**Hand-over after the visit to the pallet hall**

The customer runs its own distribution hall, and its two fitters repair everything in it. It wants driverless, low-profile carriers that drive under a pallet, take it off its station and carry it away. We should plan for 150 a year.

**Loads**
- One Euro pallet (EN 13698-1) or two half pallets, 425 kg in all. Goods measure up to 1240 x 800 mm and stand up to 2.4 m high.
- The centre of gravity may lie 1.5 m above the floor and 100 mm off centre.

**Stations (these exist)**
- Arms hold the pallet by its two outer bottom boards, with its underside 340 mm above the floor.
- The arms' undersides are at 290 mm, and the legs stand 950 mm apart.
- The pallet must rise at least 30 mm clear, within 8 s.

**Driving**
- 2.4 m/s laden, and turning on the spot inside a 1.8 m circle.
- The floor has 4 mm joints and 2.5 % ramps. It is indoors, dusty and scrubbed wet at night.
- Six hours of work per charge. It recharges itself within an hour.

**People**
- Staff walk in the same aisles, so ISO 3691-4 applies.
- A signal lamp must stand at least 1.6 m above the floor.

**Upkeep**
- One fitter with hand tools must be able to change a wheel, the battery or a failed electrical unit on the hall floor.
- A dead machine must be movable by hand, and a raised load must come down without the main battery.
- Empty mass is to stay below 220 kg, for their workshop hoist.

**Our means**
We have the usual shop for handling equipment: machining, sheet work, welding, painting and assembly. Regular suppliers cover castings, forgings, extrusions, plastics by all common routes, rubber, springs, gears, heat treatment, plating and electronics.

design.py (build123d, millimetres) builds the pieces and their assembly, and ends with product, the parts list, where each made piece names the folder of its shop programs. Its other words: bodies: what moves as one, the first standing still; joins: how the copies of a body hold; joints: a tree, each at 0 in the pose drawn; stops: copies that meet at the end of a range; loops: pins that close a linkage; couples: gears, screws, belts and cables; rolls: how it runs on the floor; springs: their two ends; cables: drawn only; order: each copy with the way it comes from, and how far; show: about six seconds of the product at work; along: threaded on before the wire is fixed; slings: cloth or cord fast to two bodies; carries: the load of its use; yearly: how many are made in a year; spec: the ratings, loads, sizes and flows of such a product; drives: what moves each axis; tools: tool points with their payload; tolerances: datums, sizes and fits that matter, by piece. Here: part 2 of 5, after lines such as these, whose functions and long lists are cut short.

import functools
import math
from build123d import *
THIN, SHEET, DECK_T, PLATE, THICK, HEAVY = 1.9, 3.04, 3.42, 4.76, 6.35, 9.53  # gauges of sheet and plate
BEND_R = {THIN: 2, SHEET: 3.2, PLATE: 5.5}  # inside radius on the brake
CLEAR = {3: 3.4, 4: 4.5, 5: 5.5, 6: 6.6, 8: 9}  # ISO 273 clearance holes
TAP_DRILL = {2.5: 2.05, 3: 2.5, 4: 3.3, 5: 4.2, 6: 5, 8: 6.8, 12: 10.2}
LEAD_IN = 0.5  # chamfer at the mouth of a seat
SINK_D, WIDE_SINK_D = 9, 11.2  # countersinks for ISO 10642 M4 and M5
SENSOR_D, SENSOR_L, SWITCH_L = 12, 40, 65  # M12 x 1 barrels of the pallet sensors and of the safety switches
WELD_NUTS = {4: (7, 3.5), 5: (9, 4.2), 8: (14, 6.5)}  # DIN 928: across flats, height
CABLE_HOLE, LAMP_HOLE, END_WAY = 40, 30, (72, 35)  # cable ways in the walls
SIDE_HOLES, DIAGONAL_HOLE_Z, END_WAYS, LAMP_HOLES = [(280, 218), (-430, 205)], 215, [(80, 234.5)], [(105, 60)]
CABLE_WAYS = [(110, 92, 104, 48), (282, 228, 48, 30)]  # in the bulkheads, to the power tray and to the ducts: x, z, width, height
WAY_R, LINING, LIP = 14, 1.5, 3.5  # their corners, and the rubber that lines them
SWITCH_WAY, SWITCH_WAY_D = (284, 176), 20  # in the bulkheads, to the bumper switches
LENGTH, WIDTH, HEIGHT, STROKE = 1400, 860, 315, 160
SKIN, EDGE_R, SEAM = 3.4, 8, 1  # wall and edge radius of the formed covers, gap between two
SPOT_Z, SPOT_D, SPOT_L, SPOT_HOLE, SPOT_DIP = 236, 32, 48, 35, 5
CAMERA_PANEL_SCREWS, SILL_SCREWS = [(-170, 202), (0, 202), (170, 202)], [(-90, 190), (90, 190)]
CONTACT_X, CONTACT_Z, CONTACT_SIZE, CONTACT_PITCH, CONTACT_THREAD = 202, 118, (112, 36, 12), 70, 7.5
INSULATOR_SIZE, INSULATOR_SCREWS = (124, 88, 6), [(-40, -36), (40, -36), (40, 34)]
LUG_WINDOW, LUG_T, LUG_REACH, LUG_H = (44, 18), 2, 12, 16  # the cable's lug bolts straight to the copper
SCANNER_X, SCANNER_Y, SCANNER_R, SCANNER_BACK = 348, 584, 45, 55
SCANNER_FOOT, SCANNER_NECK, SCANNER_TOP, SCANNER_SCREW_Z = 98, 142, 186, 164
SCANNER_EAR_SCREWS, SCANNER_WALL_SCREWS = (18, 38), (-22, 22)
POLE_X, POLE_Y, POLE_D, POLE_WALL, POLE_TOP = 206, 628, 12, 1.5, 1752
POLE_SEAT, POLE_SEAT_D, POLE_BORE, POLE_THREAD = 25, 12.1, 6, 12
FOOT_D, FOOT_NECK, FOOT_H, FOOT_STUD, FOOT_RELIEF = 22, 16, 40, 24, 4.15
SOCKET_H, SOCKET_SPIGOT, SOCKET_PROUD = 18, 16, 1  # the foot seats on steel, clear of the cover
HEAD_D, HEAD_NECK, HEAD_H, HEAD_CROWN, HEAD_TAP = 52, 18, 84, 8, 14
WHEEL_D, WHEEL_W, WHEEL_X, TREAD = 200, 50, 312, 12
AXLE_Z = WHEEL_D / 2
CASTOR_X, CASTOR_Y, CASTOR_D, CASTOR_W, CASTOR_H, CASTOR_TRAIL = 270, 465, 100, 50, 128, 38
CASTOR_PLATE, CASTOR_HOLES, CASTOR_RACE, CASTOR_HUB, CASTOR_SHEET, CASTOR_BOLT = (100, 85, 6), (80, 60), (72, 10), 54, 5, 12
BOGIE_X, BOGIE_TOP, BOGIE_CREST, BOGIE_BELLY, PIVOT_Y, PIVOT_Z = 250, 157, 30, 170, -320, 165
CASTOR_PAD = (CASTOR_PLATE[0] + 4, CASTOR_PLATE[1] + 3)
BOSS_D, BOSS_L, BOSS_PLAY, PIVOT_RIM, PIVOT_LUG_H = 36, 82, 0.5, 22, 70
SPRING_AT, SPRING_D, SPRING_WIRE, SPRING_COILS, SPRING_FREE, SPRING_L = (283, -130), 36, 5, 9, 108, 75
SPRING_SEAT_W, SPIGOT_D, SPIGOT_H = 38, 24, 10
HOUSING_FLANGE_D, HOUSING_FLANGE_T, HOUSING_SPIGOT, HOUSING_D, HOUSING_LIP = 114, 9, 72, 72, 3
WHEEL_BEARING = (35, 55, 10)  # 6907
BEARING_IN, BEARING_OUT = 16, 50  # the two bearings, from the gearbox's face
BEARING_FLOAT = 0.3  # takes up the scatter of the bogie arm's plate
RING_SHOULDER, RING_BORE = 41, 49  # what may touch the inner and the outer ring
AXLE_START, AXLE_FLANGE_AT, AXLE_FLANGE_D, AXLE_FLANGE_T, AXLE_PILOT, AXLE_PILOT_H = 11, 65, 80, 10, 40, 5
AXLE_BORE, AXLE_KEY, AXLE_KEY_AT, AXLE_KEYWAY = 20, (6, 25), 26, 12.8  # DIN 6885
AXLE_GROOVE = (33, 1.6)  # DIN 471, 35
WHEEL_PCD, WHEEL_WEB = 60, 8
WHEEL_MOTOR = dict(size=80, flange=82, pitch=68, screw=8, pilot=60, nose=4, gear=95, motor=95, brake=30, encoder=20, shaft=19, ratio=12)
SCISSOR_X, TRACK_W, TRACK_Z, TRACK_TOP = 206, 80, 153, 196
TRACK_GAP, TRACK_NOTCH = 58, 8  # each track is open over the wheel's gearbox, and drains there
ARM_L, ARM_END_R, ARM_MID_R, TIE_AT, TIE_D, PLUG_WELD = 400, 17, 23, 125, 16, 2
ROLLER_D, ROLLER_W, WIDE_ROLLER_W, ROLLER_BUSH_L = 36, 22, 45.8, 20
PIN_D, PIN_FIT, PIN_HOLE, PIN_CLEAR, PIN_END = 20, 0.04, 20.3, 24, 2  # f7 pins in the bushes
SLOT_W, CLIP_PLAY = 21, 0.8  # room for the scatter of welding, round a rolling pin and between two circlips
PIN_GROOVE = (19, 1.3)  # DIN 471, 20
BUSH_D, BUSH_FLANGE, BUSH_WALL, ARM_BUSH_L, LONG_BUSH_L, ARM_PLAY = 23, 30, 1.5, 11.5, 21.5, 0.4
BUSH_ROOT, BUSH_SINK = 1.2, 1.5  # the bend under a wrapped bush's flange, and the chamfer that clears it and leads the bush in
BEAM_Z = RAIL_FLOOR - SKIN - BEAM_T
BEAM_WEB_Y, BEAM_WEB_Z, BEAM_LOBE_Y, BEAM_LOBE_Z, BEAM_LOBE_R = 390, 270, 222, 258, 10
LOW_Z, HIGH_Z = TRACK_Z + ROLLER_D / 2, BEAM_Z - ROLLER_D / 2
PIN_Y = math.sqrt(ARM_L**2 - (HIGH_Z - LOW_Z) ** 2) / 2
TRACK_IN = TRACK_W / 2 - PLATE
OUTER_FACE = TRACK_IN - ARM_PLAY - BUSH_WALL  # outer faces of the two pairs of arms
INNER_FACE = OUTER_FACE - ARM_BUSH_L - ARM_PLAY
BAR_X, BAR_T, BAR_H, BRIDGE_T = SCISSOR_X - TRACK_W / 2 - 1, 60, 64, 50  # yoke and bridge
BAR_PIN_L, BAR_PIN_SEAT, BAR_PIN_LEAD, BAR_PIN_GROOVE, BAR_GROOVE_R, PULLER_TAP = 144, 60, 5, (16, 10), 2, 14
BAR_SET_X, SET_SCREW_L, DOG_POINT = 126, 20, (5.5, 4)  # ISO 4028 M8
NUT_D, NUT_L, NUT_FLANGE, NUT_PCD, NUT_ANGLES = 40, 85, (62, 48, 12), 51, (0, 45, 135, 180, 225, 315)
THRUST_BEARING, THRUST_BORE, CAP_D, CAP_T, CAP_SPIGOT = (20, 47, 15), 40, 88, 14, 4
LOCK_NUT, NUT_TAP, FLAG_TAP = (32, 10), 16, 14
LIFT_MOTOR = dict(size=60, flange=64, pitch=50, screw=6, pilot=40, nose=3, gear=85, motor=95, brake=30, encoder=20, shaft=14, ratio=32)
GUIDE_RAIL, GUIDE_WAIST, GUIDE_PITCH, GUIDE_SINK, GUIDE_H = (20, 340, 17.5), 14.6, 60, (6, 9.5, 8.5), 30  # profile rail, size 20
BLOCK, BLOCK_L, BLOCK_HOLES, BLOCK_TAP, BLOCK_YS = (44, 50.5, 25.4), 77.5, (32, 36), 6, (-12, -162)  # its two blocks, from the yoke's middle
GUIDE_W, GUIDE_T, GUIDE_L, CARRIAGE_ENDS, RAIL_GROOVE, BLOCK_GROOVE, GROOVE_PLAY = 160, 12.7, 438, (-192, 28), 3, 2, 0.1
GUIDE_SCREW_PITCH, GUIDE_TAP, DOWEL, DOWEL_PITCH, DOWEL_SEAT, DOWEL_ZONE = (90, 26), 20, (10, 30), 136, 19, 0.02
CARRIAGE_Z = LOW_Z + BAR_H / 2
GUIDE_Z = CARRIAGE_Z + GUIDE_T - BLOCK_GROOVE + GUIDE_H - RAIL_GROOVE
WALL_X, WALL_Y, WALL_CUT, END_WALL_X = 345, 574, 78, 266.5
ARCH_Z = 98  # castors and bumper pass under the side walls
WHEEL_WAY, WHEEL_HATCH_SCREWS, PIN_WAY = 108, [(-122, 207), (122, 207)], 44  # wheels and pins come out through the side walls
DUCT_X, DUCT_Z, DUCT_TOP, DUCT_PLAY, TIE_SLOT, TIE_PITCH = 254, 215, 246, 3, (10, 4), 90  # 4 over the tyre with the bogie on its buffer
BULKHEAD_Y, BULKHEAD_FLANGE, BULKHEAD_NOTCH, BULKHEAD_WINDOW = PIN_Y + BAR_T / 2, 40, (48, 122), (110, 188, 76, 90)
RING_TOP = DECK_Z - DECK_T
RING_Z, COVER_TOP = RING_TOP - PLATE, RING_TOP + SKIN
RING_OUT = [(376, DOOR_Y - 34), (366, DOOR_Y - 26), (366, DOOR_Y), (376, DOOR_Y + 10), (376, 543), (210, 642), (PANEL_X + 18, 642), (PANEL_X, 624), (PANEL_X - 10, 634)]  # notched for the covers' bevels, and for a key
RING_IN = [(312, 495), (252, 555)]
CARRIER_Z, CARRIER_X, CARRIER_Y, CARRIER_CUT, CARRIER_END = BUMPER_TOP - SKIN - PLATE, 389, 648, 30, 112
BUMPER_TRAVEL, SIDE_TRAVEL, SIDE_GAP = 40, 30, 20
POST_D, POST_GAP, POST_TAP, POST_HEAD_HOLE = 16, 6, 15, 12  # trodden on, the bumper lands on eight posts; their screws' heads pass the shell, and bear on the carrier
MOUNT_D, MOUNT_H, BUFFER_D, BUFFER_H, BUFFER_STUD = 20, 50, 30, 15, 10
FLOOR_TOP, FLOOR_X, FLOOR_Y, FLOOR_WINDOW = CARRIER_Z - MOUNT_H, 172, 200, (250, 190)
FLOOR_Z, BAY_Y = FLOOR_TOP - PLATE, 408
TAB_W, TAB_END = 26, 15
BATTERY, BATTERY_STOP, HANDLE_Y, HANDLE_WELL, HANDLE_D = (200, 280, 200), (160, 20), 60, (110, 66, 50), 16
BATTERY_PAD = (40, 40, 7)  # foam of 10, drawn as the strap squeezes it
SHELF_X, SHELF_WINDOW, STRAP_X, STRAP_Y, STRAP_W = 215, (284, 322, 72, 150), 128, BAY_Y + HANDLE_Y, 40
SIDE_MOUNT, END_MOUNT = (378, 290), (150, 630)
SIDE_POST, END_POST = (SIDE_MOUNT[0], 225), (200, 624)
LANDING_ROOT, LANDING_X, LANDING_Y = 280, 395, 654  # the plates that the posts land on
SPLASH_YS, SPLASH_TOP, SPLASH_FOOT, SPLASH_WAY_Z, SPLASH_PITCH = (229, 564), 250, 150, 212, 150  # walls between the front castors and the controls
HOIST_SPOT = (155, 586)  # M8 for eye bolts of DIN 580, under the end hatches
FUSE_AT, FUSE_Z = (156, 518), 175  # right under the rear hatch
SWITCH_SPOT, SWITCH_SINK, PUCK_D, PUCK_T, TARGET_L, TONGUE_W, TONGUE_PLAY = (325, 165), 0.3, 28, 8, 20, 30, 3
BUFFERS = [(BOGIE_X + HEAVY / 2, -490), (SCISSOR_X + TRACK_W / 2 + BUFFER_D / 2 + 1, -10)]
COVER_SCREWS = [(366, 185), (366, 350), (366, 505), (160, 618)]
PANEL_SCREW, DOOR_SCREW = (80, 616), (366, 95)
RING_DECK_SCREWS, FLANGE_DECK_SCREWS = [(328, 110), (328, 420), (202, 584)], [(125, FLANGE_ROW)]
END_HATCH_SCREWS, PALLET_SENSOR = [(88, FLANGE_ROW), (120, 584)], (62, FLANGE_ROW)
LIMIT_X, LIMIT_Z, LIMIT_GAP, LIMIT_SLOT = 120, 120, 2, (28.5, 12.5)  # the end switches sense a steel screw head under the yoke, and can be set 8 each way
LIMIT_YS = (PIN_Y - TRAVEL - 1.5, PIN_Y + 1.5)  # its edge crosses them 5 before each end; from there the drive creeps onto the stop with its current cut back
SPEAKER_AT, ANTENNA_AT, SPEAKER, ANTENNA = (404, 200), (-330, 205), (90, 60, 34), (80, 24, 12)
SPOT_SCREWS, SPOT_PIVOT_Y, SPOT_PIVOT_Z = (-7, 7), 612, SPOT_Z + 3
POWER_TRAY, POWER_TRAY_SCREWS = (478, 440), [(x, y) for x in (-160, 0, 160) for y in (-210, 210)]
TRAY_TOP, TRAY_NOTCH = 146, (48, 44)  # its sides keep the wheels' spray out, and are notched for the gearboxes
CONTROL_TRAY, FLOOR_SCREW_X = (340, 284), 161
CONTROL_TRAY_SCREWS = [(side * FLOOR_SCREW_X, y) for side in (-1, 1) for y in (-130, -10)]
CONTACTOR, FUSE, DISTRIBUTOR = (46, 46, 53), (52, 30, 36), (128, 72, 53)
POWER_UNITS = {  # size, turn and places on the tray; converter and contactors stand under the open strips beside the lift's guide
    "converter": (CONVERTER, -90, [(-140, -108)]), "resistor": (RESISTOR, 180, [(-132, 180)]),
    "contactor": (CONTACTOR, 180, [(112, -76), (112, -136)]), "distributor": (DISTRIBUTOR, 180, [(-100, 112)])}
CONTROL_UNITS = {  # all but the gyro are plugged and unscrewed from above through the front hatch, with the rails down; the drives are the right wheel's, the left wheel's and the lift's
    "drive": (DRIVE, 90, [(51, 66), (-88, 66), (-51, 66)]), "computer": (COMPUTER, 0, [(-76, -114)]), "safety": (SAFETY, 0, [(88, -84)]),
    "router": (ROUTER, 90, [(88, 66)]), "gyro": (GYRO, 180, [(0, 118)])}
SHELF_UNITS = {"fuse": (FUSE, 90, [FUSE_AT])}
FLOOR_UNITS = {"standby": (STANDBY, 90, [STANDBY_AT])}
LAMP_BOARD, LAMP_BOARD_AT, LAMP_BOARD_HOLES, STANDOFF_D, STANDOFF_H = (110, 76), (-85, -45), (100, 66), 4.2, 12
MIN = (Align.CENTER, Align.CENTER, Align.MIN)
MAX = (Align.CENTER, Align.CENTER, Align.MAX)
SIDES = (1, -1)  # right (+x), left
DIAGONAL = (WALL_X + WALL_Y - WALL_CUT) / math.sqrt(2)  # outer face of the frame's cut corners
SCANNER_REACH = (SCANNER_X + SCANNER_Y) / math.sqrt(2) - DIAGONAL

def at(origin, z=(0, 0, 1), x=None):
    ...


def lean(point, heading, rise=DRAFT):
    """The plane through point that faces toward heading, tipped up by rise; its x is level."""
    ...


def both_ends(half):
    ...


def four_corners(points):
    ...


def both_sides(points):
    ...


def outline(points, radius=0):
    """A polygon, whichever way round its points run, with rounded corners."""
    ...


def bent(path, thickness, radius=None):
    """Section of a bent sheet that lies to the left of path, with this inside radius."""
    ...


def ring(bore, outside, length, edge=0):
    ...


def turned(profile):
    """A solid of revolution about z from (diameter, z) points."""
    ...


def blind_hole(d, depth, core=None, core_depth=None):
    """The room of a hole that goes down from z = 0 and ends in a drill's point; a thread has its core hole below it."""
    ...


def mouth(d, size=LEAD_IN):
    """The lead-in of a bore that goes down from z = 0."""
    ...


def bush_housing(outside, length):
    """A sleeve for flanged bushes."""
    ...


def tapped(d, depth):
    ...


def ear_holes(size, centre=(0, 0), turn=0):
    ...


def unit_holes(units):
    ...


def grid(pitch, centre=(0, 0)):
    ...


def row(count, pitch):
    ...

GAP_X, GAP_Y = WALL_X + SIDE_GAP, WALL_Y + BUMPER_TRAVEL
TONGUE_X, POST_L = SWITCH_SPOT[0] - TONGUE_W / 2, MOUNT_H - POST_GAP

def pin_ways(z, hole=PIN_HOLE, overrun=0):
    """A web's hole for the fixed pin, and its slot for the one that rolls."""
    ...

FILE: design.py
def make_rail_web():
    half = [(BEAM_LOBE_Y - 6, BEAM_LOBE_Z), (BEAM_LOBE_Y + 2, BEAM_WEB_Z), (BEAM_WEB_Y - 100, BEAM_WEB_Z), (BEAM_WEB_Y, BEAM_WEB_Z + 12), (BEAM_WEB_Y, BEAM_Z)]
    with BuildPart() as web:
        with BuildSketch() as flat:
            add(outline(half + [(-y, z) for y, z in half[::-1]]))
            fillet([flat.vertices().sort_by_distance((*root, 0))[0] for root in both_sides(half[1:2])], BEAM_LOBE_R)
            add(pin_ways(HIGH_Z, overrun=1), mode=Mode.SUBTRACT)
        extrude(amount=PLATE)
    return web.part


# ---------------------------------------------------------------- pole
def make_pole_foot():
    relief, core = FOOT_RELIEF, POLE_THREAD - 2.6
    return turned([(POLE_BORE, -FOOT_STUD), (POLE_THREAD - 2.4, -FOOT_STUD), (POLE_THREAD, 1.2 - FOOT_STUD), (POLE_THREAD, -relief), (core, -relief), (core, 0),
                   (FOOT_D, 0), (FOOT_D, FOOT_H / 3), (FOOT_NECK, FOOT_H), (POLE_SEAT_D, FOOT_H), (POLE_SEAT_D, FOOT_H - POLE_SEAT), (POLE_BORE, FOOT_H - POLE_SEAT)])


def make_pole_head():
    return turned([(POLE_SEAT_D, 0), (HEAD_NECK, 0), (HEAD_NECK + 4, HEAD_H / 3), (HEAD_D, HEAD_H - 2 * HEAD_CROWN), (HEAD_D, HEAD_H - HEAD_CROWN), (HEAD_D - 3 * HEAD_CROWN, HEAD_H),
                   (POLE_THREAD, HEAD_H), (POLE_THREAD, HEAD_H - HEAD_TAP), (TAP_DRILL[POLE_THREAD], HEAD_H - HEAD_TAP), (TAP_DRILL[POLE_THREAD], POLE_SEAT), (POLE_SEAT_D, POLE_SEAT)])


FOOT_Z = COVER_TOP + SOCKET_PROUD
SOCKET_L = FOOT_Z - RING_Z + SOCKET_H
POLE_Z = FOOT_Z + FOOT_H - POLE_SEAT
POLE_L = POLE_TOP - HEAD_H + POLE_SEAT - POLE_Z


def make_pole():
    return ring(POLE_D - 2 * POLE_WALL, POLE_D, POLE_L)


def make_pole_socket():
    return turned([(POLE_THREAD, 0), (FOOT_D, 0), (FOOT_D, SOCKET_H), (SOCKET_SPIGOT, SOCKET_H), (SOCKET_SPIGOT, SOCKET_L), (POLE_THREAD, SOCKET_L)])


# ---------------------------------------------------------------- frame
DIAGONAL_SEATS = [lean(Vector(SCANNER_X, side * SCANNER_Y) - Vector(1, side).normalized() * SCANNER_REACH, side * 45, 0) for side in SIDES]
SIDE_UNIT_SCREWS = ear_holes(SPEAKER, SPEAKER_AT) + ear_holes(ANTENNA, ANTENNA_AT)
INNER_X, INNER_Y, INNER_CUT = WALL_X - SHEET, WALL_Y - SHEET, (DIAGONAL - SHEET) * math.sqrt(2)
FRAME_CORNER = [(INNER_X, INNER_CUT - INNER_X - 2), (INNER_X - 1.4, INNER_CUT - INNER_X + 1.4), (INNER_CUT - INNER_Y, INNER_Y)]  # inside the walls, clear of the bend


def make_side_wall():
    run = (WALL_Y - SHEET - END_WALL_X - (WALL_Y - WALL_CUT - WALL_X)) / 2  # the cut corner ends on the end wall's inner edge
    half = [(WALL_X, WALL_Y - WALL_CUT), (WALL_X - run, WALL_Y - WALL_CUT + run)]
    with BuildPart() as wall:
        with BuildSketch(Plane.XY.offset(ARCH_Z)):
            add(bent(both_ends(half), SHEET))
        extrude(amount=RING_Z - ARCH_Z)
        with BuildSketch(Plane.YZ.offset(WALL_X)):
            SlotCenterToCenter(2 * AXLE_Z, 2 * WHEEL_WAY, rotation=90)
            for d, spots in ((PIN_WAY, both_sides([(PIVOT_Y, PIVOT_Z), (PIN_Y, LOW_Z)])), (CLEAR[5], SILL_SCREWS + WHEEL_HATCH_SCREWS), (CLEAR[4], SIDE_UNIT_SCREWS), (CABLE_HOLE, SIDE_HOLES)):
                with Locations(spots):
                    Circle(d / 2)
        extrude(amount=-SHEET, mode=Mode.SUBTRACT)
        for seat in DIAGONAL_SEATS:
            with BuildSketch(seat):
                if seat is DIAGONAL_SEATS[0]:
                    with Locations([(x, SCANNER_SCREW_Z) for x in SCANNER_WALL_SCREWS]):
                        Circle(CLEAR[5] / 2)
                with Locations((0, DIAGONAL_HOLE_Z)):
                    Circle(CABLE_HOLE / 2)
            extrude(amount=-SHEET, mode=Mode.SUBTRACT)
    return wall.part


def make_cable_duct():
    """Roofs a drive wheel, and carries the looms that run from end to end; they are tied to its slots."""
    with BuildPart() as duct:
        with BuildSketch(Plane.XZ):
            add(bent([(DUCT_X, DUCT_TOP), (DUCT_X, DUCT_Z), (INNER_X, DUCT_Z)], THIN))
        extrude(amount=BULKHEAD_Y - DUCT_PLAY, both=True)
        with BuildSketch(Plane.YZ.offset(DUCT_X)):
            with Locations([(y, DUCT_TOP - 10) for y, _ in row(5, TIE_PITCH)]):
                SlotOverall(*TIE_SLOT)
        extrude(amount=THIN, mode=Mode.SUBTRACT)
    return duct.part


def end_wall(front):
    with BuildPart() as wall:
        with BuildSketch():
            half = [(END_POST[0] + BUMPER_TRAVEL, FLOOR_TOP), (END_WALL_X, 70), (END_WALL_X, RING_Z)]
            add(outline(half + [(-x, z) for x, z in half[::-1]]))
            with Locations(both_sides(END_WAYS)):
                RectangleRounded(*END_WAY, WAY_R, mode=Mode.SUBTRACT)
            holes = [(CLEAR[5], CAMERA_PANEL_SCREWS), (LAMP_HOLE, both_sides(LAMP_HOLES))]
            if front:
                holes += [(3, both_sides([(CONTACT_X + x, CONTACT_Z + z) for x, z in INSULATOR_SCREWS])), (CLEAR[4], [(0, SPOT_PIVOT_Z + z) for z in SPOT_SCREWS])]
                with Locations(both_sides([(CONTACT_X, CONTACT_Z)])):  # 3 of air round each contact
                    RectangleRounded(CONTACT_SIZE[0] + 6, CONTACT_SIZE[1] + 6, 3, mode=Mode.SUBTRACT)
            for d, spots in holes:
                with Locations(spots):
                    Circle(d / 2, mode=Mode.SUBTRACT)
        extrude(amount=SHEET)
    return wall.part


def make_front_wall():
    return end_wall(True)


def make_rear_wall():
    return end_wall(False)


def make_bulkhead():
    half, (notch_x, notch_z) = RING_IN[0][0] - SEAM, BULKHEAD_NOTCH
    stop, tip, low = SIDE_POST[0] - POST_D / 2 - SIDE_TRAVEL, TONGUE_X - TONGUE_PLAY, CARRIER_Z - TARGET_L + PUCK_T
    bumper_way = [(stop, 0), (stop, low), (tip, low), (tip, ARCH_Z), (GAP_X, ARCH_Z), (GAP_X, 0)]
    with BuildPart() as bulkhead:
        with BuildSketch(Plane.YZ):
            add(bent([(BULKHEAD_Y + BULKHEAD_FLANGE, RING_TOP), (BULKHEAD_Y, RING_TOP), (BULKHEAD_Y, FLOOR_TOP)], PLATE))
        extrude(amount=half, both=True)
        with BuildSketch(Plane.XZ.offset(-BULKHEAD_Y)):
            with Locations((0, FLOOR_TOP)):
                Rectangle(2 * INNER_X, RING_Z - 18 - FLOOR_TOP, align=(Align.CENTER, Align.MIN))
        extrude(amount=-PLATE)
        with BuildSketch(Plane.XZ.offset(-BULKHEAD_Y)):
            with Locations((0, notch_z)):  # for the lift's drive
                RectangleRounded(2 * notch_x, HEIGHT, 12, align=(Align.CENTER, Align.MIN))
            with Locations(both_sides([(BOGIE_X + HEAVY / 2 + 3, 0)])):  # for the bogies
                RectangleRounded(20, 2 * (BOGIE_TOP + 7), 4)
            for side in SIDES:  # the side stop for the bumper's post, and the way in for its tongue
                add(outline([(side * x, z) for x, z in bumper_way], TONGUE_PLAY))
            with Locations(both_sides([SWITCH_WAY])):
                Circle(SWITCH_WAY_D / 2)
            for x, z, width, height in (*CABLE_WAYS, BULKHEAD_WINDOW):
                with Locations(both_sides([(x, z)])):
                    RectangleRounded(width, height, WAY_R)
        extrude(amount=-BULKHEAD_FLANGE, mode=Mode.SUBTRACT)
        for d, spots in ((4, both_sides(FLANGE_DECK_SCREWS + END_HATCH_SCREWS[:1])), (SENSOR_D, [PALLET_SENSOR])):
            with Locations([(x, y, RING_TOP) for x, y in spots]):
                Hole(d / 2, depth=PLATE)
    return bulkhead.part


SPLASH_X, SPLASH_Y = FLOOR_X + BEND_R[THIN], sum(SPLASH_YS) / 2
SPLASH_SCREWS = [(FLOOR_SCREW_X, SPLASH_Y + y) for y, _ in row(3, SPLASH_PITCH)]


def make_splash_wall():
    """About the middle of its length. Its foot is screwed up against the floor, and has holes for the tips of the control tray's screws."""
    with BuildPart() as wall:
        with BuildSketch(Plane.XZ):
            add(bent([(SPLASH_X, SPLASH_TOP), (SPLASH_X, FLOOR_Z), (SPLASH_FOOT, FLOOR_Z)], THIN))
        extrude(amount=SPLASH_YS[1] - SPLASH_Y, both=True)
        with BuildSketch(Plane.YZ.offset(SPLASH_X)):
            with Locations((0, SPLASH_WAY_Z)):
                RectangleRounded(*CABLE_WAYS[0][2:], WAY_R)
        extrude(amount=THIN, mode=Mode.SUBTRACT)
        for d, spots in ((CLEAR[4], [(x, y - SPLASH_Y) for x, y in SPLASH_SCREWS]), (CLEAR[6], both_ends([(x, BAY_Y - y - SPLASH_Y) for x, y in CONTROL_TRAY_SCREWS if x > 0]))):
            with Locations(spots):
                Hole(d / 2)
    return wall.part


def make_floor():
    wide, root = END_POST[0] + BUMPER_TRAVEL, SPLASH_YS[1] + SEAM
    ear = [(END_MOUNT[0] - 22, WALL_Y + 6), (END_MOUNT[0] - 16, LANDING_Y), (wide, LANDING_Y), (wide, root), (FLOOR_X, root), (FLOOR_X, FLOOR_Y)]
    with BuildPart() as floor:
        with BuildSketch():
            add(outline(ear + [(-x, y) for x, y in ear[::-1]], 3))
            with Locations((0, BAY_Y)):
                RectangleRounded(*FLOOR_WINDOW, 15, mode=Mode.SUBTRACT)
            tips = [(-x, BAY_Y - y) for x, y in unit_holes(CONTROL_UNITS) if abs(x) > FLOOR_WINDOW[0] / 2 or abs(y) > FLOOR_WINDOW[1] / 2]  # of the control units' screws
            trays = [spot for spot in POWER_TRAY_SCREWS if spot[1] > 0] + [(x, BAY_Y - y) for x, y in CONTROL_TRAY_SCREWS]
            for d, spots in ((CLEAR[6], both_sides([END_MOUNT]) + tips), (5, trays), (4, unit_holes(FLOOR_UNITS) + both_sides(SPLASH_SCREWS))):
                with Locations(spots):
                    Circle(d / 2, mode=Mode.SUBTRACT)
        extrude(amount=PLATE)
    return floor.part


COVER_SCREW_SPOTS = four_corners([*COVER_SCREWS, PANEL_SCREW, DOOR_SCREW])


def make_top_ring():
    with BuildPart() as top:
        with BuildSketch():
            add(outline(four_corners(RING_OUT), 3))
            add(outline(four_corners(RING_IN), 10), mode=Mode.SUBTRACT)
            with Locations(four_corners(RING_DECK_SCREWS + END_HATCH_SCREWS[1:]) + COVER_SCREW_SPOTS):
                Circle(4 / 2, mode=Mode.SUBTRACT)
            with Locations(four_corners([HOIST_SPOT])):
                Circle(CLEAR[8] / 2, mode=Mode.SUBTRACT)
            with Locations((POLE_X, POLE_Y)):
                Circle(SOCKET_SPIGOT / 2 + 0.15, mode=Mode.SUBTRACT)
        extrude(amount=PLATE)
    return top.part


def make_castor_shelf():
    """Its finger stops the battery sideways, and takes the strap."""
    tip, near, far = BATTERY[0] / 2 + 3, STRAP_Y - STRAP_W / 2, STRAP_Y + STRAP_W / 2
    with BuildPart() as shelf:
        with BuildSketch():
            add(outline([(SHELF_X, BULKHEAD_Y + PLATE), (INNER_X, BULKHEAD_Y + PLATE), *FRAME_CORNER, (SHELF_X, INNER_Y), (SHELF_X, far), (tip, far), (tip, near), (SHELF_X, near)]))
            with Locations(SHELF_WINDOW[:2]):
                RectangleRounded(*SHELF_WINDOW[2:], 15, mode=Mode.SUBTRACT)
            for d, spots in ((8, grid(CASTOR_HOLES, (CASTOR_X, CASTOR_Y))), (6, [(STRAP_X, STRAP_Y)])):
                with Locations(spots):
                    Circle(d / 2, mode=Mode.SUBTRACT)
        extrude(amount=HEAVY)
    return shelf.part


def make_buffer_plate():
    """Spans a front corner of the frame, and holds the buffer right over the castor."""
    x, y = BUFFERS[0][0], -BUFFERS[0][1]
    with BuildPart() as plate:
        with BuildSketch() as flat:
            add(outline([(x - TAB_END, y - TAB_END), (INNER_X, y - TAB_END), *FRAME_CORNER, (x - TAB_END, INNER_Y)]))
            fillet(flat.vertices().sort_by_distance((0, 0, 0))[0], TAB_END - 1)
            with Locations((x, y)):
                Circle(8 / 2, mode=Mode.SUBTRACT)
        extrude(amount=THICK)
    return plate.part


def tab(hole, thickness, reach, width=TAB_W, end=TAB_END):
    """About its hole, which lies reach from the edge that is welded."""
    with BuildPart() as lug:
        with BuildSketch() as flat:
            with Locations((-reach, 0)):
                Rectangle(reach + end, width, align=(Align.MIN, Align.CENTER))
            fillet(flat.vertices().group_by(Axis.X)[-1], 4)
            Circle(hole / 2, mode=Mode.SUBTRACT)
        extrude(amount=thickness)
    return lug.part


def make_mount_tab():
    """Lies under a bulkhead's end. It carries a bumper mount, and a post lands on it anywhere in the bumper's travel."""
    (x, y), far = SIDE_POST, SIDE_MOUNT[1] + TAB_END
    inner = x - SIDE_TRAVEL - POST_D
    with BuildPart() as plate:
        with BuildSketch():
            add(outline([(LANDING_ROOT, y - TAB_W / 2), (inner, y - BUMPER_TRAVEL), (LANDING_X, y - BUMPER_TRAVEL), (LANDING_X, far), (x - TAB_END, far),
                         (inner, y + BUMPER_TRAVEL), (LANDING_ROOT, y + TAB_W / 2)], 4))
            with Locations(SIDE_MOUNT):
                Circle(CLEAR[6] / 2, mode=Mode.SUBTRACT)
        extrude(amount=PLATE)
    return plate.part


def make_buffer_tab():
    return tab(8, HEAVY, BUFFERS[1][0] - SCISSOR_X - TRACK_W / 2, 2 * BUFFER_D)


def make_switch_tab():
    return tab(SENSOR_D, PLATE, INNER_X - SWITCH_SPOT[0])


def make_spring_seat():
    return tab(SPIGOT_D + 0.3, THICK, SPRING_AT[0] - BOGIE_X - HEAVY, SPRING_SEAT_W, SPRING_SEAT_W / 2)


def make_spring_bridge():
    """Spans from the outer track web to the side wall; about its spring's axis."""
    start = SCISSOR_X + TRACK_W / 2
    with BuildPart() as plate:
        with BuildSketch():
            with Locations((start - SPRING_AT[0], 0)):
                Rectangle(INNER_X - start, SPRING_SEAT_W, align=(Align.MIN, Align.CENTER))
            Circle(SPIGOT_D / 2 + 0.15, mode=Mode.SUBTRACT)
        extrude(amount=THICK)
    return plate.part


def make_spring_spigot():
    """Plug welded into a seat or a bridge, whose face is z = 0."""
    with BuildPart() as spigot:
        with Locations((0, 0, SPIGOT_H)):
            Cylinder(SPIGOT_D / 2, SPIGOT_H + THICK - PLUG_WELD, align=MAX)
    return spigot.part


def make_bogie_spring():
    return ring(SPRING_D - 2 * SPRING_WIRE, SPRING_D, SPRING_L)


def make_fuse_shelf():
    """Stands out from the rear wall, beside the battery."""
    with BuildPart() as shelf:
        with BuildSketch() as flat:
            with Locations((FUSE_AT[0], INNER_Y)):
                Rectangle(TAB_W, INNER_Y - FUSE_AT[1] + FUSE[0] / 2 + TAB_END, align=(Align.CENTER, Align.MAX))
            fillet(flat.vertices().group_by(Axis.Y)[0], 4)
            with Locations(unit_holes(SHELF_UNITS)):
                Circle(4 / 2, mode=Mode.SUBTRACT)
        extrude(amount=PLATE)
    return shelf.part


def make_pivot_lug():
    """Four stand on the front bulkhead, the inner ones in line with a track web and the outer ones on a side wall; they are reamed H7 in one line after welding."""
    root, nose = -BULKHEAD_Y - PLATE, PIVOT_Y - PIVOT_RIM
    with BuildPart() as lug:
        with BuildSketch() as flat:
            add(outline([(root, TRACK_TOP - PIVOT_LUG_H), (root, TRACK_TOP), (nose, PIVOT_Z + PIVOT_RIM), (nose, PIVOT_Z - PIVOT_RIM)]))
            fillet(flat.vertices().group_by(Axis.X)[0], 15)
            with Locations((PIVOT_Y, PIVOT_Z)):
                Circle(PIN_D / 2, mode=Mode.SUBTRACT)
        extrude(amount=HEAVY)
    return lug.part


def make_track_plate():
    with BuildPart() as plate:
        Box(2 * TRACK_IN, BULKHEAD_Y - TRACK_GAP, PLATE, align=MIN)
    return plate.part


def track_web(hole):
    with BuildPart() as web:
        with BuildSketch():
            with Locations((0, TRACK_Z - PLATE)):
                Rectangle(2 * BULKHEAD_Y, TRACK_TOP - TRACK_Z + PLATE, align=(Align.CENTER, Align.MIN))
                RectangleRounded(2 * TRACK_GAP, 2 * TRACK_NOTCH, TRACK_NOTCH - 1, mode=Mode.SUBTRACT)
            add(pin_ways(LOW_Z, hole), mode=Mode.SUBTRACT)
        extrude(amount=PLATE)
    return web.part


def make_inner_track_web():
    """The bridge's pin passes it with 2 all round."""
    return track_web(PIN_CLEAR)


def make_outer_track_web():
    """The bridge hangs by its pins in the two of these alone. The leg backs the bulkhead behind the bogie's inner lug."""
    low = TRACK_TOP - PIVOT_LUG_H
    with BuildPart() as web:
        add(track_web(PIN_HOLE))
        with BuildSketch():
            add(outline([(-BULKHEAD_Y, TRACK_Z), (-BULKHEAD_Y, low), (SPRING_AT[1], low), (-TRACK_GAP - 4, TRACK_Z)]))
        extrude(amount=PLATE)
    return web.part


def make_limit_bracket():
    """Holds the lift's two end switches under the yoke, each in a slot between two nuts."""
    top, start, end = TRACK_Z - PLATE, LIMIT_YS[0] - 22, LIMIT_YS[1] + 22
    with BuildPart() as bracket:
        with BuildSketch(Plane.XZ.offset(-start)):
            add(bent([(SCISSOR_X, top), (SCISSOR_X - 34, top), (SCISSOR_X - 34, LIMIT_Z), (LIMIT_X - 16, LIMIT_Z)], SHEET))
        extrude(amount=start - end)
        with BuildSketch(Plane.XY.offset(LIMIT_Z)):
            with Locations([(LIMIT_X, y) for y in LIMIT_YS]):
                SlotOverall(*LIMIT_SLOT, rotation=90)
        extrude(amount=SHEET, both=True, mode=Mode.SUBTRACT)
    return bracket.part


def make_battery_stop():
    with BuildPart() as bar:
        with BuildSketch():
            RectangleRounded(*BATTERY_STOP, 3)
        extrude(amount=HEAVY)
    return bar.part


STRAP_Z = FLOOR_TOP + BATTERY[2] + BATTERY_PAD[2]


def make_battery_strap():
    top, foot, x = STRAP_Z, CASTOR_H + HEAVY, BATTERY[0] / 2 + 2
    with BuildPart() as strap:
        with BuildSketch(Plane.XZ):
            add(bent([(-STRAP_X - 14, foot), (-x, foot), (-x, top), (x, top), (x, foot), (STRAP_X + 14, foot)], SHEET))
        extrude(amount=STRAP_W / 2, both=True)
        with Locations(both_sides([(STRAP_X, 0)])):
            Hole(CLEAR[6] / 2)
    return strap.part


def make_power_tray():
    """Closes the belly and the sides toward the wheels, and is the heat plate of converter and braking resistor."""
    x, top = POWER_TRAY[0] / 2, TRAY_TOP - FLOOR_Z + PLATE
    with BuildPart() as tray:
        with BuildSketch(Plane.XZ):
            add(bent([(-x, top), (-x, 0), (x, 0), (x, top)], PLATE, THICK))
        extrude(amount=POWER_TRAY[1] / 2, both=True)
        with BuildSketch(Plane.YZ):
            with Locations((0, TRAY_NOTCH[1] - FLOOR_Z + PLATE)):
                RectangleRounded(2 * TRAY_NOTCH[0], 2 * top, 6, align=(Align.CENTER, Align.MIN))
        extrude(amount=x, both=True, mode=Mode.SUBTRACT)
        for d, spots in ((CLEAR[5], POWER_TRAY_SCREWS), (4, unit_holes(POWER_UNITS))):
            with Locations(spots):
                Hole(d / 2)
    return tray.part


def make_control_tray():
    """The drives' heat plate; the floor is open under it."""
    with BuildPart() as tray:
        with BuildSketch():
            RectangleRounded(*CONTROL_TRAY, 6)
            for d, spots in ((CLEAR[5], CONTROL_TRAY_SCREWS), (4, unit_holes(CONTROL_UNITS)), (STANDOFF_D, grid(LAMP_BOARD_HOLES, LAMP_BOARD_AT))):
                with Locations(spots):
                    Circle(d / 2, mode=Mode.SUBTRACT)
        extrude(amount=PLATE)
    return tray.part


def fork_bracket(width, reach, height, thickness, base_holes, ear_holes_at, hole):
    """A U whose back lies on z = 0 and whose ears stand along z."""
    x = width / 2 + thickness
    with BuildPart() as bracket:
        with BuildSketch(Plane.XZ):
            add(bent([(-x, reach), (-x, 0), (x, 0), (x, reach)], thickness))
        extrude(amount=height / 2, both=True)
        with Locations(base_holes):
            Hole(hole / 2)
        with Locations([Location((0, 0, z), (0, 90, 0)) for z in ear_holes_at]):
            Hole(hole / 2)
    return bracket.part


def make_scanner_bracket():
    return fork_bracket(2 * SCANNER_R, SCANNER_REACH - 8, 36, SHEET, [(x, 0) for x in SCANNER_WALL_SCREWS], [SCANNER_REACH - back for back in SCANNER_EAR_SCREWS], CLEAR[5])


def make_spot_bracket():
    reach = SPOT_PIVOT_Y - WALL_Y
    return fork_bracket(SPOT_D + 4, reach + 9, 28, THIN, [(0, y) for y in SPOT_SCREWS], [reach], CLEAR[4])


def make_dock_contact():
    with BuildPart() as contact:
        Box(*CONTACT_SIZE, align=MIN)
        with Locations([Location((x, y, 0), (180, 0, 0)) for x, y in row(3, CONTACT_PITCH / 2)]):
            add(tapped(5, CONTACT_THREAD), mode=Mode.SUBTRACT)
    return contact.part

def make_contact_insulator():
    with BuildPart() as plate:
        with BuildSketch():
            RectangleRounded(*INSULATOR_SIZE[:2], 4)
            SlotOverall(*LUG_WINDOW, mode=Mode.SUBTRACT)
            for d, spots in ((CLEAR[3], INSULATOR_SCREWS), (CLEAR[5], row(2, CONTACT_PITCH))):
                with Locations(spots):
                    Circle(d / 2, mode=Mode.SUBTRACT)
        extrude(amount=INSULATOR_SIZE[2])
    return plate.part


# ---------------------------------------------------------------- bogies and wheels
def make_bogie_arm():
    """The castor's pad is let into its nose, and welded on both sides, along its top and down its rear edge, as the swivelling castor twists the nose."""
    seat, heel, radius = CASTOR_H + HEAVY, CASTOR_PAD[1] / 2 - CASTOR_Y, BOGIE_TOP - AXLE_Z
    with BuildPart() as arm:
        with BuildSketch():
            add(outline([(0, BOGIE_TOP), (-BULKHEAD_Y - 15, BOGIE_TOP), *[(PIVOT_Y + side * BOGIE_CREST, PIVOT_Z + BOGIE_CREST) for side in SIDES], (-CASTOR_Y - 5, BOGIE_TOP),
                         (-CASTOR_Y - 40, BOGIE_TOP), (-CASTOR_Y - 40, seat), (heel, seat), (heel, CASTOR_H), (-CASTOR_Y + 95, 114), (-BOGIE_BELLY, AXLE_Z - radius), (0, AXLE_Z - radius)]))
            with Locations((0, AXLE_Z)):
                RectangleRounded(2 * radius, 2 * radius, 40)
                Circle(HOUSING_SPIGOT / 2 + 0.15, mode=Mode.SUBTRACT)
            with Locations(grid([WHEEL_MOTOR["pitch"]] * 2, (0, AXLE_Z))):
                Circle(CLEAR[8] / 2, mode=Mode.SUBTRACT)
            with Locations((PIVOT_Y, PIVOT_Z)):
                Circle(BOSS_D / 2 + 0.15, mode=Mode.SUBTRACT)
        extrude(amount=HEAVY)
    return arm.part


def make_castor_pad():
    with BuildPart() as plate:
        with BuildSketch():
            RectangleRounded(*CASTOR_PAD, 10)
            with Locations(grid(CASTOR_HOLES)):
                Circle(8 / 2, mode=Mode.SUBTRACT)
        extrude(amount=HEAVY)
    return plate.part


BOSS_X = INNER_X - HEAVY - BOSS_PLAY - BUSH_WALL - BOSS_L
PIVOT_LUG_XS = [BOSS_X + BOSS_L / 2 + way * (BOSS_L / 2 + BUSH_WALL + BOSS_PLAY + HEAVY / 2) for way in SIDES]


def make_pivot_boss():
    return bush_housing(BOSS_D, BOSS_L)


def make_bearing_housing():
    """z runs outward from the gearbox's face; the gearbox's pilot and both bearings sit in one bore."""
    _, seat, width = WHEEL_BEARING
    pilot, nose, flange, end = WHEEL_MOTOR["pilot"], WHEEL_MOTOR["nose"] + 0.5, HEAVY + HOUSING_FLANGE_T, BEARING_OUT + width + HOUSING_LIP
    with BuildPart() as housing:
        add(turned([(pilot + 1, 0.5), (HOUSING_SPIGOT - 1, 0.5), (HOUSING_SPIGOT, 1), (HOUSING_SPIGOT, HEAVY), (HOUSING_FLANGE_D, HEAVY), (HOUSING_FLANGE_D, flange),
                    (HOUSING_D, flange), (HOUSING_D, end - 1), (HOUSING_D - 2, end), (RING_BORE, end), (RING_BORE, end - HOUSING_LIP), (seat, end - HOUSING_LIP),
                    (seat, nose + 0.8), (seat + 1.6, nose), (pilot, nose), (pilot, 1)]))
        with Locations(grid([WHEEL_MOTOR["pitch"]] * 2)):
            Hole(CLEAR[8] / 2)
    return housing.part


def make_axle():
    d, (groove, slot), face = WHEEL_BEARING[0] + 0.01, AXLE_GROOVE, AXLE_FLANGE_AT + AXLE_FLANGE_T  # k6 in the bearings
    shoulder, end, pilot = BEARING_OUT + WHEEL_BEARING[2], face + AXLE_PILOT_H, AXLE_PILOT - 0.04
    with BuildPart() as axle:
        add(turned([(AXLE_BORE + 1, AXLE_START), (d - 1.6, AXLE_START), (d, AXLE_START + 0.8), (d, BEARING_IN - slot), (groove, BEARING_IN - slot), (groove, BEARING_IN), (d, BEARING_IN),
                    (d, shoulder), (RING_SHOULDER, shoulder), (RING_SHOULDER, AXLE_FLANGE_AT), (AXLE_FLANGE_D, AXLE_FLANGE_AT), (AXLE_FLANGE_D, face), (pilot, face),
                    (pilot, end - 0.8), (pilot - 1.6, end), (AXLE_BORE, end), (AXLE_BORE, AXLE_START + 0.5)]))
        Box(AXLE_KEYWAY, AXLE_KEY[0], end, align=(Align.MIN, Align.CENTER, Align.MIN), mode=Mode.SUBTRACT)
        with PolarLocations(WHEEL_PCD / 2, 6):
            Hole(8 / 2)
    return axle.part


SPACER_LENGTH = BEARING_OUT - BEARING_IN - WHEEL_BEARING[2]


def make_inner_spacer():
    return ring(WHEEL_BEARING[0] + 0.2, RING_SHOULDER, SPACER_LENGTH)


def make_outer_spacer():
    return ring(RING_BORE, WHEEL_BEARING[1] - 0.2, SPACER_LENGTH)


def make_bearing_sleeve():
    """Lies between the gearbox's pilot and the inner bearing's outer ring."""
    return ring(RING_BORE, WHEEL_BEARING[1] - 0.2, BEARING_IN - WHEEL_MOTOR["nose"] - BEARING_FLOAT)


def clip_pin(grip):
    """A pin about its middle, with a circlip groove on each side of grip."""
    d, (groove, slot), z = PIN_D - PIN_FIT, PIN_GROOVE, grip / 2
    half = [(d, z), (groove, z), (groove, z + slot), (d, z + slot), (d, z + slot + PIN_END - 1), (d - 2, z + slot + PIN_END), (0, z + slot + PIN_END)]
    return turned(half + [(a, -b) for a, b in half[::-1]])


BOGIE_GRIP, CENTRE_GRIP, RAIL_GRIP = (width + CLIP_PLAY for width in (PIVOT_LUG_XS[0] - PIVOT_LUG_XS[1] + HEAVY, 2 * (OUTER_FACE + BUSH_WALL), TRACK_W))


def make_bogie_pin():
    return clip_pin(BOGIE_GRIP)


# ---------------------------------------------------------------- lift
def make_scissor_arm():
    slant = math.asin((ARM_MID_R - ARM_END_R) / (ARM_L / 2))
    flank = [(ARM_L / 2 + ARM_END_R * math.sin(slant), ARM_END_R * math.cos(slant)), (0, ARM_MID_R / math.cos(slant))]
    with BuildPart() as arm:
        with BuildSketch():
            with BuildLine():
                for side in SIDES:
                    Polyline((flank[0][0], side * flank[0][1]), (0, side * flank[1][1]), (-flank[0][0], side * flank[0][1]))
                    ThreePointArc((side * flank[0][0], flank[0][1]), (side * (ARM_L / 2 + ARM_END_R), 0), (side * flank[0][0], -flank[0][1]))
            make_face()
            for d, spots in ((BUSH_D, row(3, ARM_L / 2)), (TIE_D + 0.3, row(2, 2 * TIE_AT))):
                with Locations(spots):
                    Circle(d / 2, mode=Mode.SUBTRACT)
        extrude(amount=HEAVY)
        with Locations([(x, y, HEAVY) for x, y in row(3, ARM_L / 2)]):
            add(mouth(BUSH_D, BUSH_SINK), mode=Mode.SUBTRACT)
    return arm.part


def tie(face):
    with BuildPart() as bar:
        Cylinder(TIE_D / 2, 2 * (face - PLUG_WELD))
    return bar.part


def make_outer_tie():
    return tie(OUTER_FACE)


def make_inner_tie():
    return tie(INNER_FACE)


def make_centre_pin():
    return clip_pin(CENTRE_GRIP)


def make_rail_pin():
    return clip_pin(RAIL_GRIP)


def make_bar_pin():
    """From its inner end: a long lead-in, a round-cornered groove for the set screw's dog point, and an M8 thread to pull it by."""
    d, (groove, slot) = PIN_D - PIN_FIT, BAR_PIN_GROOVE
    with BuildPart() as pin:
        add(turned([(0, 0), (d - 3, 0), (d, BAR_PIN_LEAD), (d, BAR_PIN_L - 1), (d - 2, BAR_PIN_L), (0, BAR_PIN_L)]))
        with BuildSketch(Plane.XZ), Locations((groove / 2 + BAR_GROOVE_R, BAR_SET_X - BAR_X + BAR_PIN_SEAT)):
            SlotOverall(slot, 2 * BAR_GROOVE_R, rotation=90)
        revolve(axis=Axis.Z, mode=Mode.SUBTRACT)
        with Locations((0, 0, BAR_PIN_L)):
            add(tapped(8, PULLER_TAP), mode=Mode.SUBTRACT)
    return pin.part


def make_roller():
    return ring(BUSH_D, ROLLER_D, ROLLER_W, LEAD_IN)


def make_wide_roller():
    """Fills the pull arms' fork, and stands on the track at its pin's height."""
    return ring(BUSH_D, ROLLER_D, WIDE_ROLLER_W, LEAD_IN)


def make_arm_spacer():
    """Captive under the flange of the long bush that is pressed through it into the arm."""
    return bush_housing(BUSH_FLANGE, OUTER_FACE - INNER_FACE)


GUIDE_SCREWS, DOWELS = grid(GUIDE_SCREW_PITCH), row(2, DOWEL_PITCH)
YOKE_TOP, BRIDGE_TOP = CARRIAGE_Z - LOW_Z, GUIDE_Z - LOW_Z


def cross_bar(thickness, top, bay):
    """Yoke and bridge: the screw runs along z, the pins along x, and y is up. The set screws go in from the side bay, and a plate of the guide lies on top."""
    with BuildPart() as bar:
        with Locations((0, -BAR_H / 2, 0)):
            Box(2 * BAR_X, BAR_H / 2 + top, thickness, align=(Align.CENTER, Align.MIN, Align.CENTER))
        with Locations([at((side * BAR_X, 0, 0), (side, 0, 0)) for side in SIDES]):
            add(blind_hole(PIN_D, BAR_PIN_SEAT, PIN_D - 0.5), mode=Mode.SUBTRACT)
            add(mouth(PIN_D), mode=Mode.SUBTRACT)
        with Locations([at((side * BAR_SET_X, 0, 0), (0, 0, bay)) for side in SIDES]):
            Cylinder(8 / 2, thickness / 2, align=MIN, mode=Mode.SUBTRACT)
        with Locations(at((0, top, 0), (0, 1, 0), (1, 0, 0))):
            with Locations(GUIDE_SCREWS):
                add(tapped(8, GUIDE_TAP), mode=Mode.SUBTRACT)
            with Locations(DOWELS):
                add(blind_hole(DOWEL[0], DOWEL_SEAT, DOWEL[0] - 0.3, DOWEL_SEAT + 1), mode=Mode.SUBTRACT)
    return bar.part


NUT_HOLES = [(NUT_PCD / 2 * math.cos(math.radians(a)), NUT_PCD / 2 * math.sin(math.radians(a))) for a in NUT_ANGLES]
FLAG_SEAT = at((LIMIT_X, -BAR_H / 2, 0), (0, -1, 0))
THRUST_DEPTH = 2 * THRUST_BEARING[2] + CAP_SPIGOT


def make_yoke():
    with BuildPart() as yoke:
        add(cross_bar(BAR_T, YOKE_TOP, 1))
        Hole(NUT_D / 2)  # H7 for the ball nut of DIN 69051
        with Locations(Location((0, 0, -BAR_T / 2), (180, 0, 0))):
            add(mouth(NUT_D), mode=Mode.SUBTRACT)
            with Locations(NUT_HOLES):
                add(tapped(6, NUT_TAP), mode=Mode.SUBTRACT)
        with Locations(FLAG_SEAT):
            add(tapped(8, FLAG_TAP), mode=Mode.SUBTRACT)
    return yoke.part


def make_bridge():
    with BuildPart() as bridge:
        add(cross_bar(BRIDGE_T, BRIDGE_TOP, -1))
        with Locations((0, 0, BRIDGE_T / 2)):
            CounterBoreHole(THRUST_BORE / 2, THRUST_BEARING[1] / 2, THRUST_DEPTH)  # H7 for the thrust bearings
            add(mouth(THRUST_BEARING[1]), mode=Mode.SUBTRACT)
        with Locations(grid([LIFT_MOTOR["pitch"]] * 2)):
            Hole(CLEAR[6] / 2)
    return bridge.part


def grooved_plate(ends, width, depth):
    """A plate of the guide, about the middle of the bar that it is doweled to; its groove runs along y."""
    with BuildPart() as plate:
        with Locations((0, sum(ends) / 2)):
            Box(GUIDE_W, ends[1] - ends[0], GUIDE_T, align=MIN)
            with Locations((0, 0, GUIDE_T)):
                Box(width + GROOVE_PLAY, ends[1] - ends[0], depth, align=MAX, mode=Mode.SUBTRACT)
        for d, spots in ((CLEAR[8], GUIDE_SCREWS), (DOWEL[0], DOWELS)):
            with Locations(spots):
                Hole(d / 2)
    return plate.part


GUIDE_ENDS = (-BRIDGE_T / 2, GUIDE_L - BRIDGE_T / 2)
GUIDE_RAIL_Y = GUIDE_ENDS[1] - GUIDE_RAIL[1] / 2
GUIDE_RAIL_HOLES = [(0, y) for y, _ in row(GUIDE_RAIL[1] // GUIDE_PITCH + 1, GUIDE_PITCH)]
GUIDE_RAIL_SCREWS = [(x, GUIDE_RAIL_Y + y) for x, y in GUIDE_RAIL_HOLES]
BLOCK_SCREWS = [spot for y in BLOCK_YS for spot in grid(BLOCK_HOLES, (0, y))]


def make_guide_plate():
    """Reaches back from the bridge, with the profile rail hung under it."""
    with BuildPart() as plate:
        add(grooved_plate(GUIDE_ENDS, GUIDE_RAIL[0], RAIL_GROOVE))
        with Locations(GUIDE_RAIL_SCREWS):
            Hole(5 / 2)
    return plate.part


def make_carriage_plate():
    """Reaches forward from the yoke, and carries the two blocks."""
    with BuildPart() as plate:
        add(grooved_plate(CARRIAGE_ENDS, BLOCK[0], BLOCK_GROOVE))
        with Locations([Location((x, y, 0), (180, 0, 0)) for x, y in BLOCK_SCREWS]):
            CounterSinkHole(CLEAR[5] / 2, WIDE_SINK_D / 2, counter_sink_angle=90)
    return plate.part


def make_bearing_cap():
    """Clamps the thrust bearings' outer rings, and centres the gearbox."""
    spigot, pilot = THRUST_BEARING[1] - 0.04, LIFT_MOTOR["pilot"]
    with BuildPart() as cap:
        add(turned([(pilot, -CAP_SPIGOT), (spigot - 1, -CAP_SPIGOT), (spigot, 0.5 - CAP_SPIGOT), (spigot, 0), (CAP_D, 0), (CAP_D, CAP_T), (pilot + 1, CAP_T), (pilot, CAP_T - 0.5)]))
        with Locations(grid([LIFT_MOTOR["pitch"]] * 2)):
            Hole(CLEAR[6] / 2)
    return cap.part


# ---------------------------------------------------------------- bought: fasteners and machine parts
SOCKET_AF = {3: 2, 4: 2.5, 5: 3, 6: 4, 8: 5}


def socket_screw(profile, across_flats, top, depth):
    with BuildPart() as screw:
        add(turned(profile))
        with BuildSketch(Plane.XY.offset(top)):
            RegularPolygon(across_flats / 2, 6, major_radius=False)
        extrude(amount=-depth, mode=Mode.SUBTRACT)
    return screw.part


def shank(d, length):
    return [(0, -length), (0.8 * d, -length), (d, 0.1 * d - length)]


def make_cap_screw(d, length):  # ISO 4762
    head = {2.5: 4.5, 5: 8.5, 6: 10, 8: 13}[d]
    return socket_screw([*shank(d, length), (d, 0), (head, 0), (head, 0.9 * d), (0.9 * head, d), (0, d)], {2.5: 2, 5: 4, 6: 5, 8: 6}[d], d, 0.55 * d)


def make_button_screw(d, length):  # ISO 7380
    head, height = {3: 5.7, 4: 7.6, 5: 9.5, 6: 10.5, 8: 14}[d], 0.55 * d
    return socket_screw([*shank(d, length), (d, 0), (head, 0), (head, 0.15 * height), (0.85 * head, 0.55 * height), (0.55 * head, height), (0, height)], SOCKET_AF[d], height, 0.7 * height)


def make_countersunk_screw(d, length):  # ISO 10642
    return socket_screw([*shank(d, length), (d, -0.62 * d), (2.24 * d, 0), (0, 0)], SOCKET_AF[d], 0, 0.43 * d)


def make_set_screw():  # ISO 4028 M8; z = 0 is the tip of its dog point
    dog, length = DOG_POINT
    return socket_screw([(0, 0), (dog, 0), (dog, length), (8, length + 1.25), (8, SET_SCREW_L), (0, SET_SCREW_L)], 4, SET_SCREW_L, 4)


def make_dowel():  # ISO 2338
    with BuildPart() as dowel:
        Cylinder(DOWEL[0] / 2, DOWEL[1], align=MIN)
        chamfer(dowel.edges().filter_by(GeomType.CIRCLE), 1)
    return dowel.part


def make_nut(d, flats, height):
    with BuildPart() as nut:
        with BuildSketch():
            RegularPolygon(flats / 2, 6, major_radius=False)
            Circle(d / 2, mode=Mode.SUBTRACT)
        extrude(amount=height)
    return nut.part


def make_weld_nut(d):  # DIN 928
    flats, height = WELD_NUTS[d]
    with BuildPart() as nut:
        Box(flats, flats, height, align=MIN)
        chamfer(nut.edges().filter_by(Axis.Z), 0.1 * flats)
        Hole(d / 2)
    return nut.part


def make_grommet(hole, bore, sheet=SHEET):
    """z = 0 is the wall's outer face."""
    lip = 1.15 * hole
    return turned([(bore, LINING), (lip, LINING), (lip, 0), (hole, 0), (hole, -sheet), (lip, -sheet), (lip, -sheet - LINING), (bore, -sheet - LINING)])


def make_edge_trim(width, height, sheet):
    """Lines a cable way; z = 0 is one face of the sheet, which lies below it."""
    with BuildPart() as trim:
        for grow, z, deep in ((0, 0, sheet), (LIP, LINING, LINING), (LIP, -sheet, LINING)):
            with BuildSketch(Plane.XY.offset(z)):
                RectangleRounded(width + 2 * grow, height + 2 * grow, WAY_R + grow)
                RectangleRounded(width - 2 * LINING, height - 2 * LINING, WAY_R - LINING, mode=Mode.SUBTRACT)
            extrude(amount=-deep)
    return trim.part


def make_dock_lug():
    with BuildPart() as lug:
        with BuildSketch():
            with Locations((LUG_REACH / 2, 0)):
                SlotCenterToCenter(LUG_REACH, 12)
            Circle(5.3 / 2, mode=Mode.SUBTRACT)
        extrude(amount=LUG_T)
        with Locations((LUG_REACH, 0, 0)):
            Cylinder(4.2, LUG_H, align=MIN)
    return lug.part


def make_battery_pad():
    with BuildPart() as foam:
        Box(*BATTERY_PAD, align=MAX)
    return foam.part


def make_circlip(groove, thickness, band, lug, lug_width, gap, hole):  # DIN 471, its gap at -y
    inner, aside = groove / 2, (gap + lug_width) / 2
    with BuildPart() as clip:
        with BuildSketch() as flat:
            with Locations((0, 0.2 * band)):
                Circle(inner + 0.8 * band)
            with Locations(both_sides([(aside, -0.6 * inner)])):
                Rectangle(lug_width, inner + lug, align=(Align.CENTER, Align.MAX))
            Circle(inner + lug, mode=Mode.INTERSECT)
            Circle(inner, mode=Mode.SUBTRACT)
            Rectangle(gap, inner + 2 * lug, align=(Align.CENTER, Align.MAX), mode=Mode.SUBTRACT)
            fillet(flat.vertices(), 0.15 * band)
            with Locations(both_sides([(aside, -math.sqrt((inner + lug - hole) ** 2 - aside**2))])):  # for the pliers
                Circle(hole / 2, mode=Mode.SUBTRACT)
        extrude(amount=thickness)
    return clip.part


def make_flanged_bush(length):
    with BuildPart() as bush:
        add(turned([(PIN_D, BUSH_WALL), (BUSH_FLANGE, BUSH_WALL), (BUSH_FLANGE, 0), (BUSH_D, 0), (BUSH_D, BUSH_WALL + 0.6 - length), (BUSH_D - 0.4, BUSH_WALL - length), (PIN_D, BUSH_WALL - length)]))
        fillet(bush.edges().filter_by(GeomType.CIRCLE).group_by(Axis.Z)[-2].sort_by(SortBy.RADIUS)[0], BUSH_ROOT)
    return bush.part


def make_inner_ring(bearing, shoulder):
    return ring(bearing[0], shoulder, bearing[2])


def make_outer_ring(bearing, shoulder):
    """With its balls and seals, which lie 0.3 under the faces."""
    _, outside, width = bearing
    land = outside - (shoulder - bearing[0]) - 1
    return turned([(land, 0), (outside, 0), (outside, width), (land, width), (land, width - 0.3), (shoulder + 0.1, width - 0.3), (shoulder + 0.1, 0.3), (land, 0.3)])


def make_key(size, edge=0.3):  # DIN 6885 A
    width, length = size
    with BuildPart() as key:
        with BuildSketch():
            SlotOverall(length, width)
        extrude(amount=width)
        if edge:
            chamfer(key.edges().group_by(Axis.Z)[0] + key.edges().group_by(Axis.Z)[-1], edge)
    return key.part


def make_bumper_mount():
    with BuildPart() as mount:
        Cylinder(MOUNT_D / 2, MOUNT_H, align=MIN)
        with Locations((0, 0, 0), (0, 0, MOUNT_H)):
            Hole(6 / 2, depth=10)
    return mount.part


def make_bogie_buffer():
    return turned([(0, 0), (BUFFER_D, 0), (BUFFER_D, BUFFER_H), (8, BUFFER_H), (8, BUFFER_H + BUFFER_STUD), (0, BUFFER_H + BUFFER_STUD)])


def make_wheel_core():
    face, side, rim = AXLE_FLANGE_AT + AXLE_FLANGE_T, WHEEL_X - BOGIE_X, WHEEL_D - 2 * TREAD
    with BuildPart() as core:
        add(turned([(AXLE_PILOT, face), (rim - 16, face), (rim - 12, side - WHEEL_W / 2), (rim, side - WHEEL_W / 2), (rim, side + WHEEL_W / 2), (rim - 12, side + WHEEL_W / 2),
                    (rim - 20, face + WHEEL_WEB), (AXLE_PILOT, face + WHEEL_WEB)]))
        with PolarLocations(WHEEL_PCD / 2, 6):
            Hole(CLEAR[8] / 2)
        with PolarLocations(60, 6, 30):
            Hole(13)
    return core.part


def make_tyre():
    with BuildPart() as tyre:
        with Locations((0, 0, WHEEL_X - BOGIE_X)):
            Cylinder(WHEEL_D / 2, WHEEL_W)
        fillet(tyre.edges().filter_by(GeomType.CIRCLE), 4)
        Hole(WHEEL_D / 2 - TREAD)
    return tyre.part


CASTOR_CROWN = -CASTOR_PLATE[2] - CASTOR_RACE[1]
CASTOR_AXLE = Location((-CASTOR_TRAIL, 0, CASTOR_D / 2 - CASTOR_H), (90, 0, 0))


def make_castor_plate():
    (race, height), floor = CASTOR_RACE, CASTOR_SHEET - CASTOR_CROWN
    with BuildPart() as plate:
        with BuildSketch():
            RectangleRounded(*CASTOR_PLATE[:2], 7.5)
            with Locations(grid(CASTOR_HOLES)):
                Circle(CLEAR[8] / 2, mode=Mode.SUBTRACT)
        extrude(amount=-CASTOR_PLATE[2])
        with Locations((0, 0, -CASTOR_PLATE[2])):  # upper ball race
            Cone(0.46 * race, 0.36 * race, 0.45 * height, align=MAX)
        Cylinder(CASTOR_BOLT / 2 + 1, floor + 0.2, align=MAX)  # king pin, riveted under the fork
        with Locations((0, 0, -floor - 0.2)):
            Cone(6, 9, 3, align=MAX)
        Cylinder(8, CASTOR_PLATE[2], mode=Mode.SUBTRACT)
    return plate.part


def make_castor_fork():
    (race, height), wide = CASTOR_RACE, CASTOR_HUB + 2 * CASTOR_SHEET
    with BuildPart() as fork:
        with BuildSketch(Plane.YZ):
            with Locations((0, CASTOR_CROWN - CASTOR_H)):
                RectangleRounded(wide, 2 * CASTOR_H, 2.5 * CASTOR_SHEET)
                RectangleRounded(CASTOR_HUB, 2 * (CASTOR_H - CASTOR_SHEET), 1.5 * CASTOR_SHEET, mode=Mode.SUBTRACT)
        extrude(amount=CASTOR_D, both=True)
        with BuildSketch(Plane.XZ):
            with Locations((-CASTOR_TRAIL, CASTOR_D / 2 - CASTOR_H)):
                Circle(1.3 * CASTOR_BOLT)
            with Locations((0, CASTOR_CROWN - height / 2)):
                Rectangle(race, height)
            make_hull()
        extrude(amount=CASTOR_D, both=True, mode=Mode.INTERSECT)
        with Locations((0, 0, CASTOR_CROWN)):  # lower ball race
            Cone(race / 2, 0.46 * race, height / 2, align=MIN)
            Cylinder(CASTOR_BOLT / 2 + 1.1, 3 * height, mode=Mode.SUBTRACT)
        with Locations(CASTOR_AXLE):
            Cylinder(CASTOR_BOLT / 2, wide + 16)
        for side in SIDES:  # the axle bolt's head and nut
            with BuildSketch(Plane(CASTOR_AXLE.position + (0, side * wide / 2, 0), (1, 0, 0), (0, side, 0))):
                RegularPolygon(8, 6, major_radius=False)
            extrude(amount=6.5)
    return fork.part


def make_castor_wheel():
    with BuildPart() as wheel:
        with Locations(CASTOR_AXLE):
            Cylinder(CASTOR_D / 2, CASTOR_W)
        fillet(wheel.edges().filter_by(GeomType.CIRCLE), 0.16 * CASTOR_W)
        with Locations([CASTOR_AXLE * Pos(0, 0, side * CASTOR_W / 2) for side in SIDES]):
            Cylinder(0.38 * CASTOR_D, 0.06 * CASTOR_W, mode=Mode.SUBTRACT)
            Cylinder(0.33 * CASTOR_D, 0.6 * CASTOR_W, mode=Mode.SUBTRACT)
        with Locations(CASTOR_AXLE):
            Cylinder(11, CASTOR_HUB - 0.4)
            Hole(CASTOR_BOLT / 2 + 0.1)
    return wheel.part
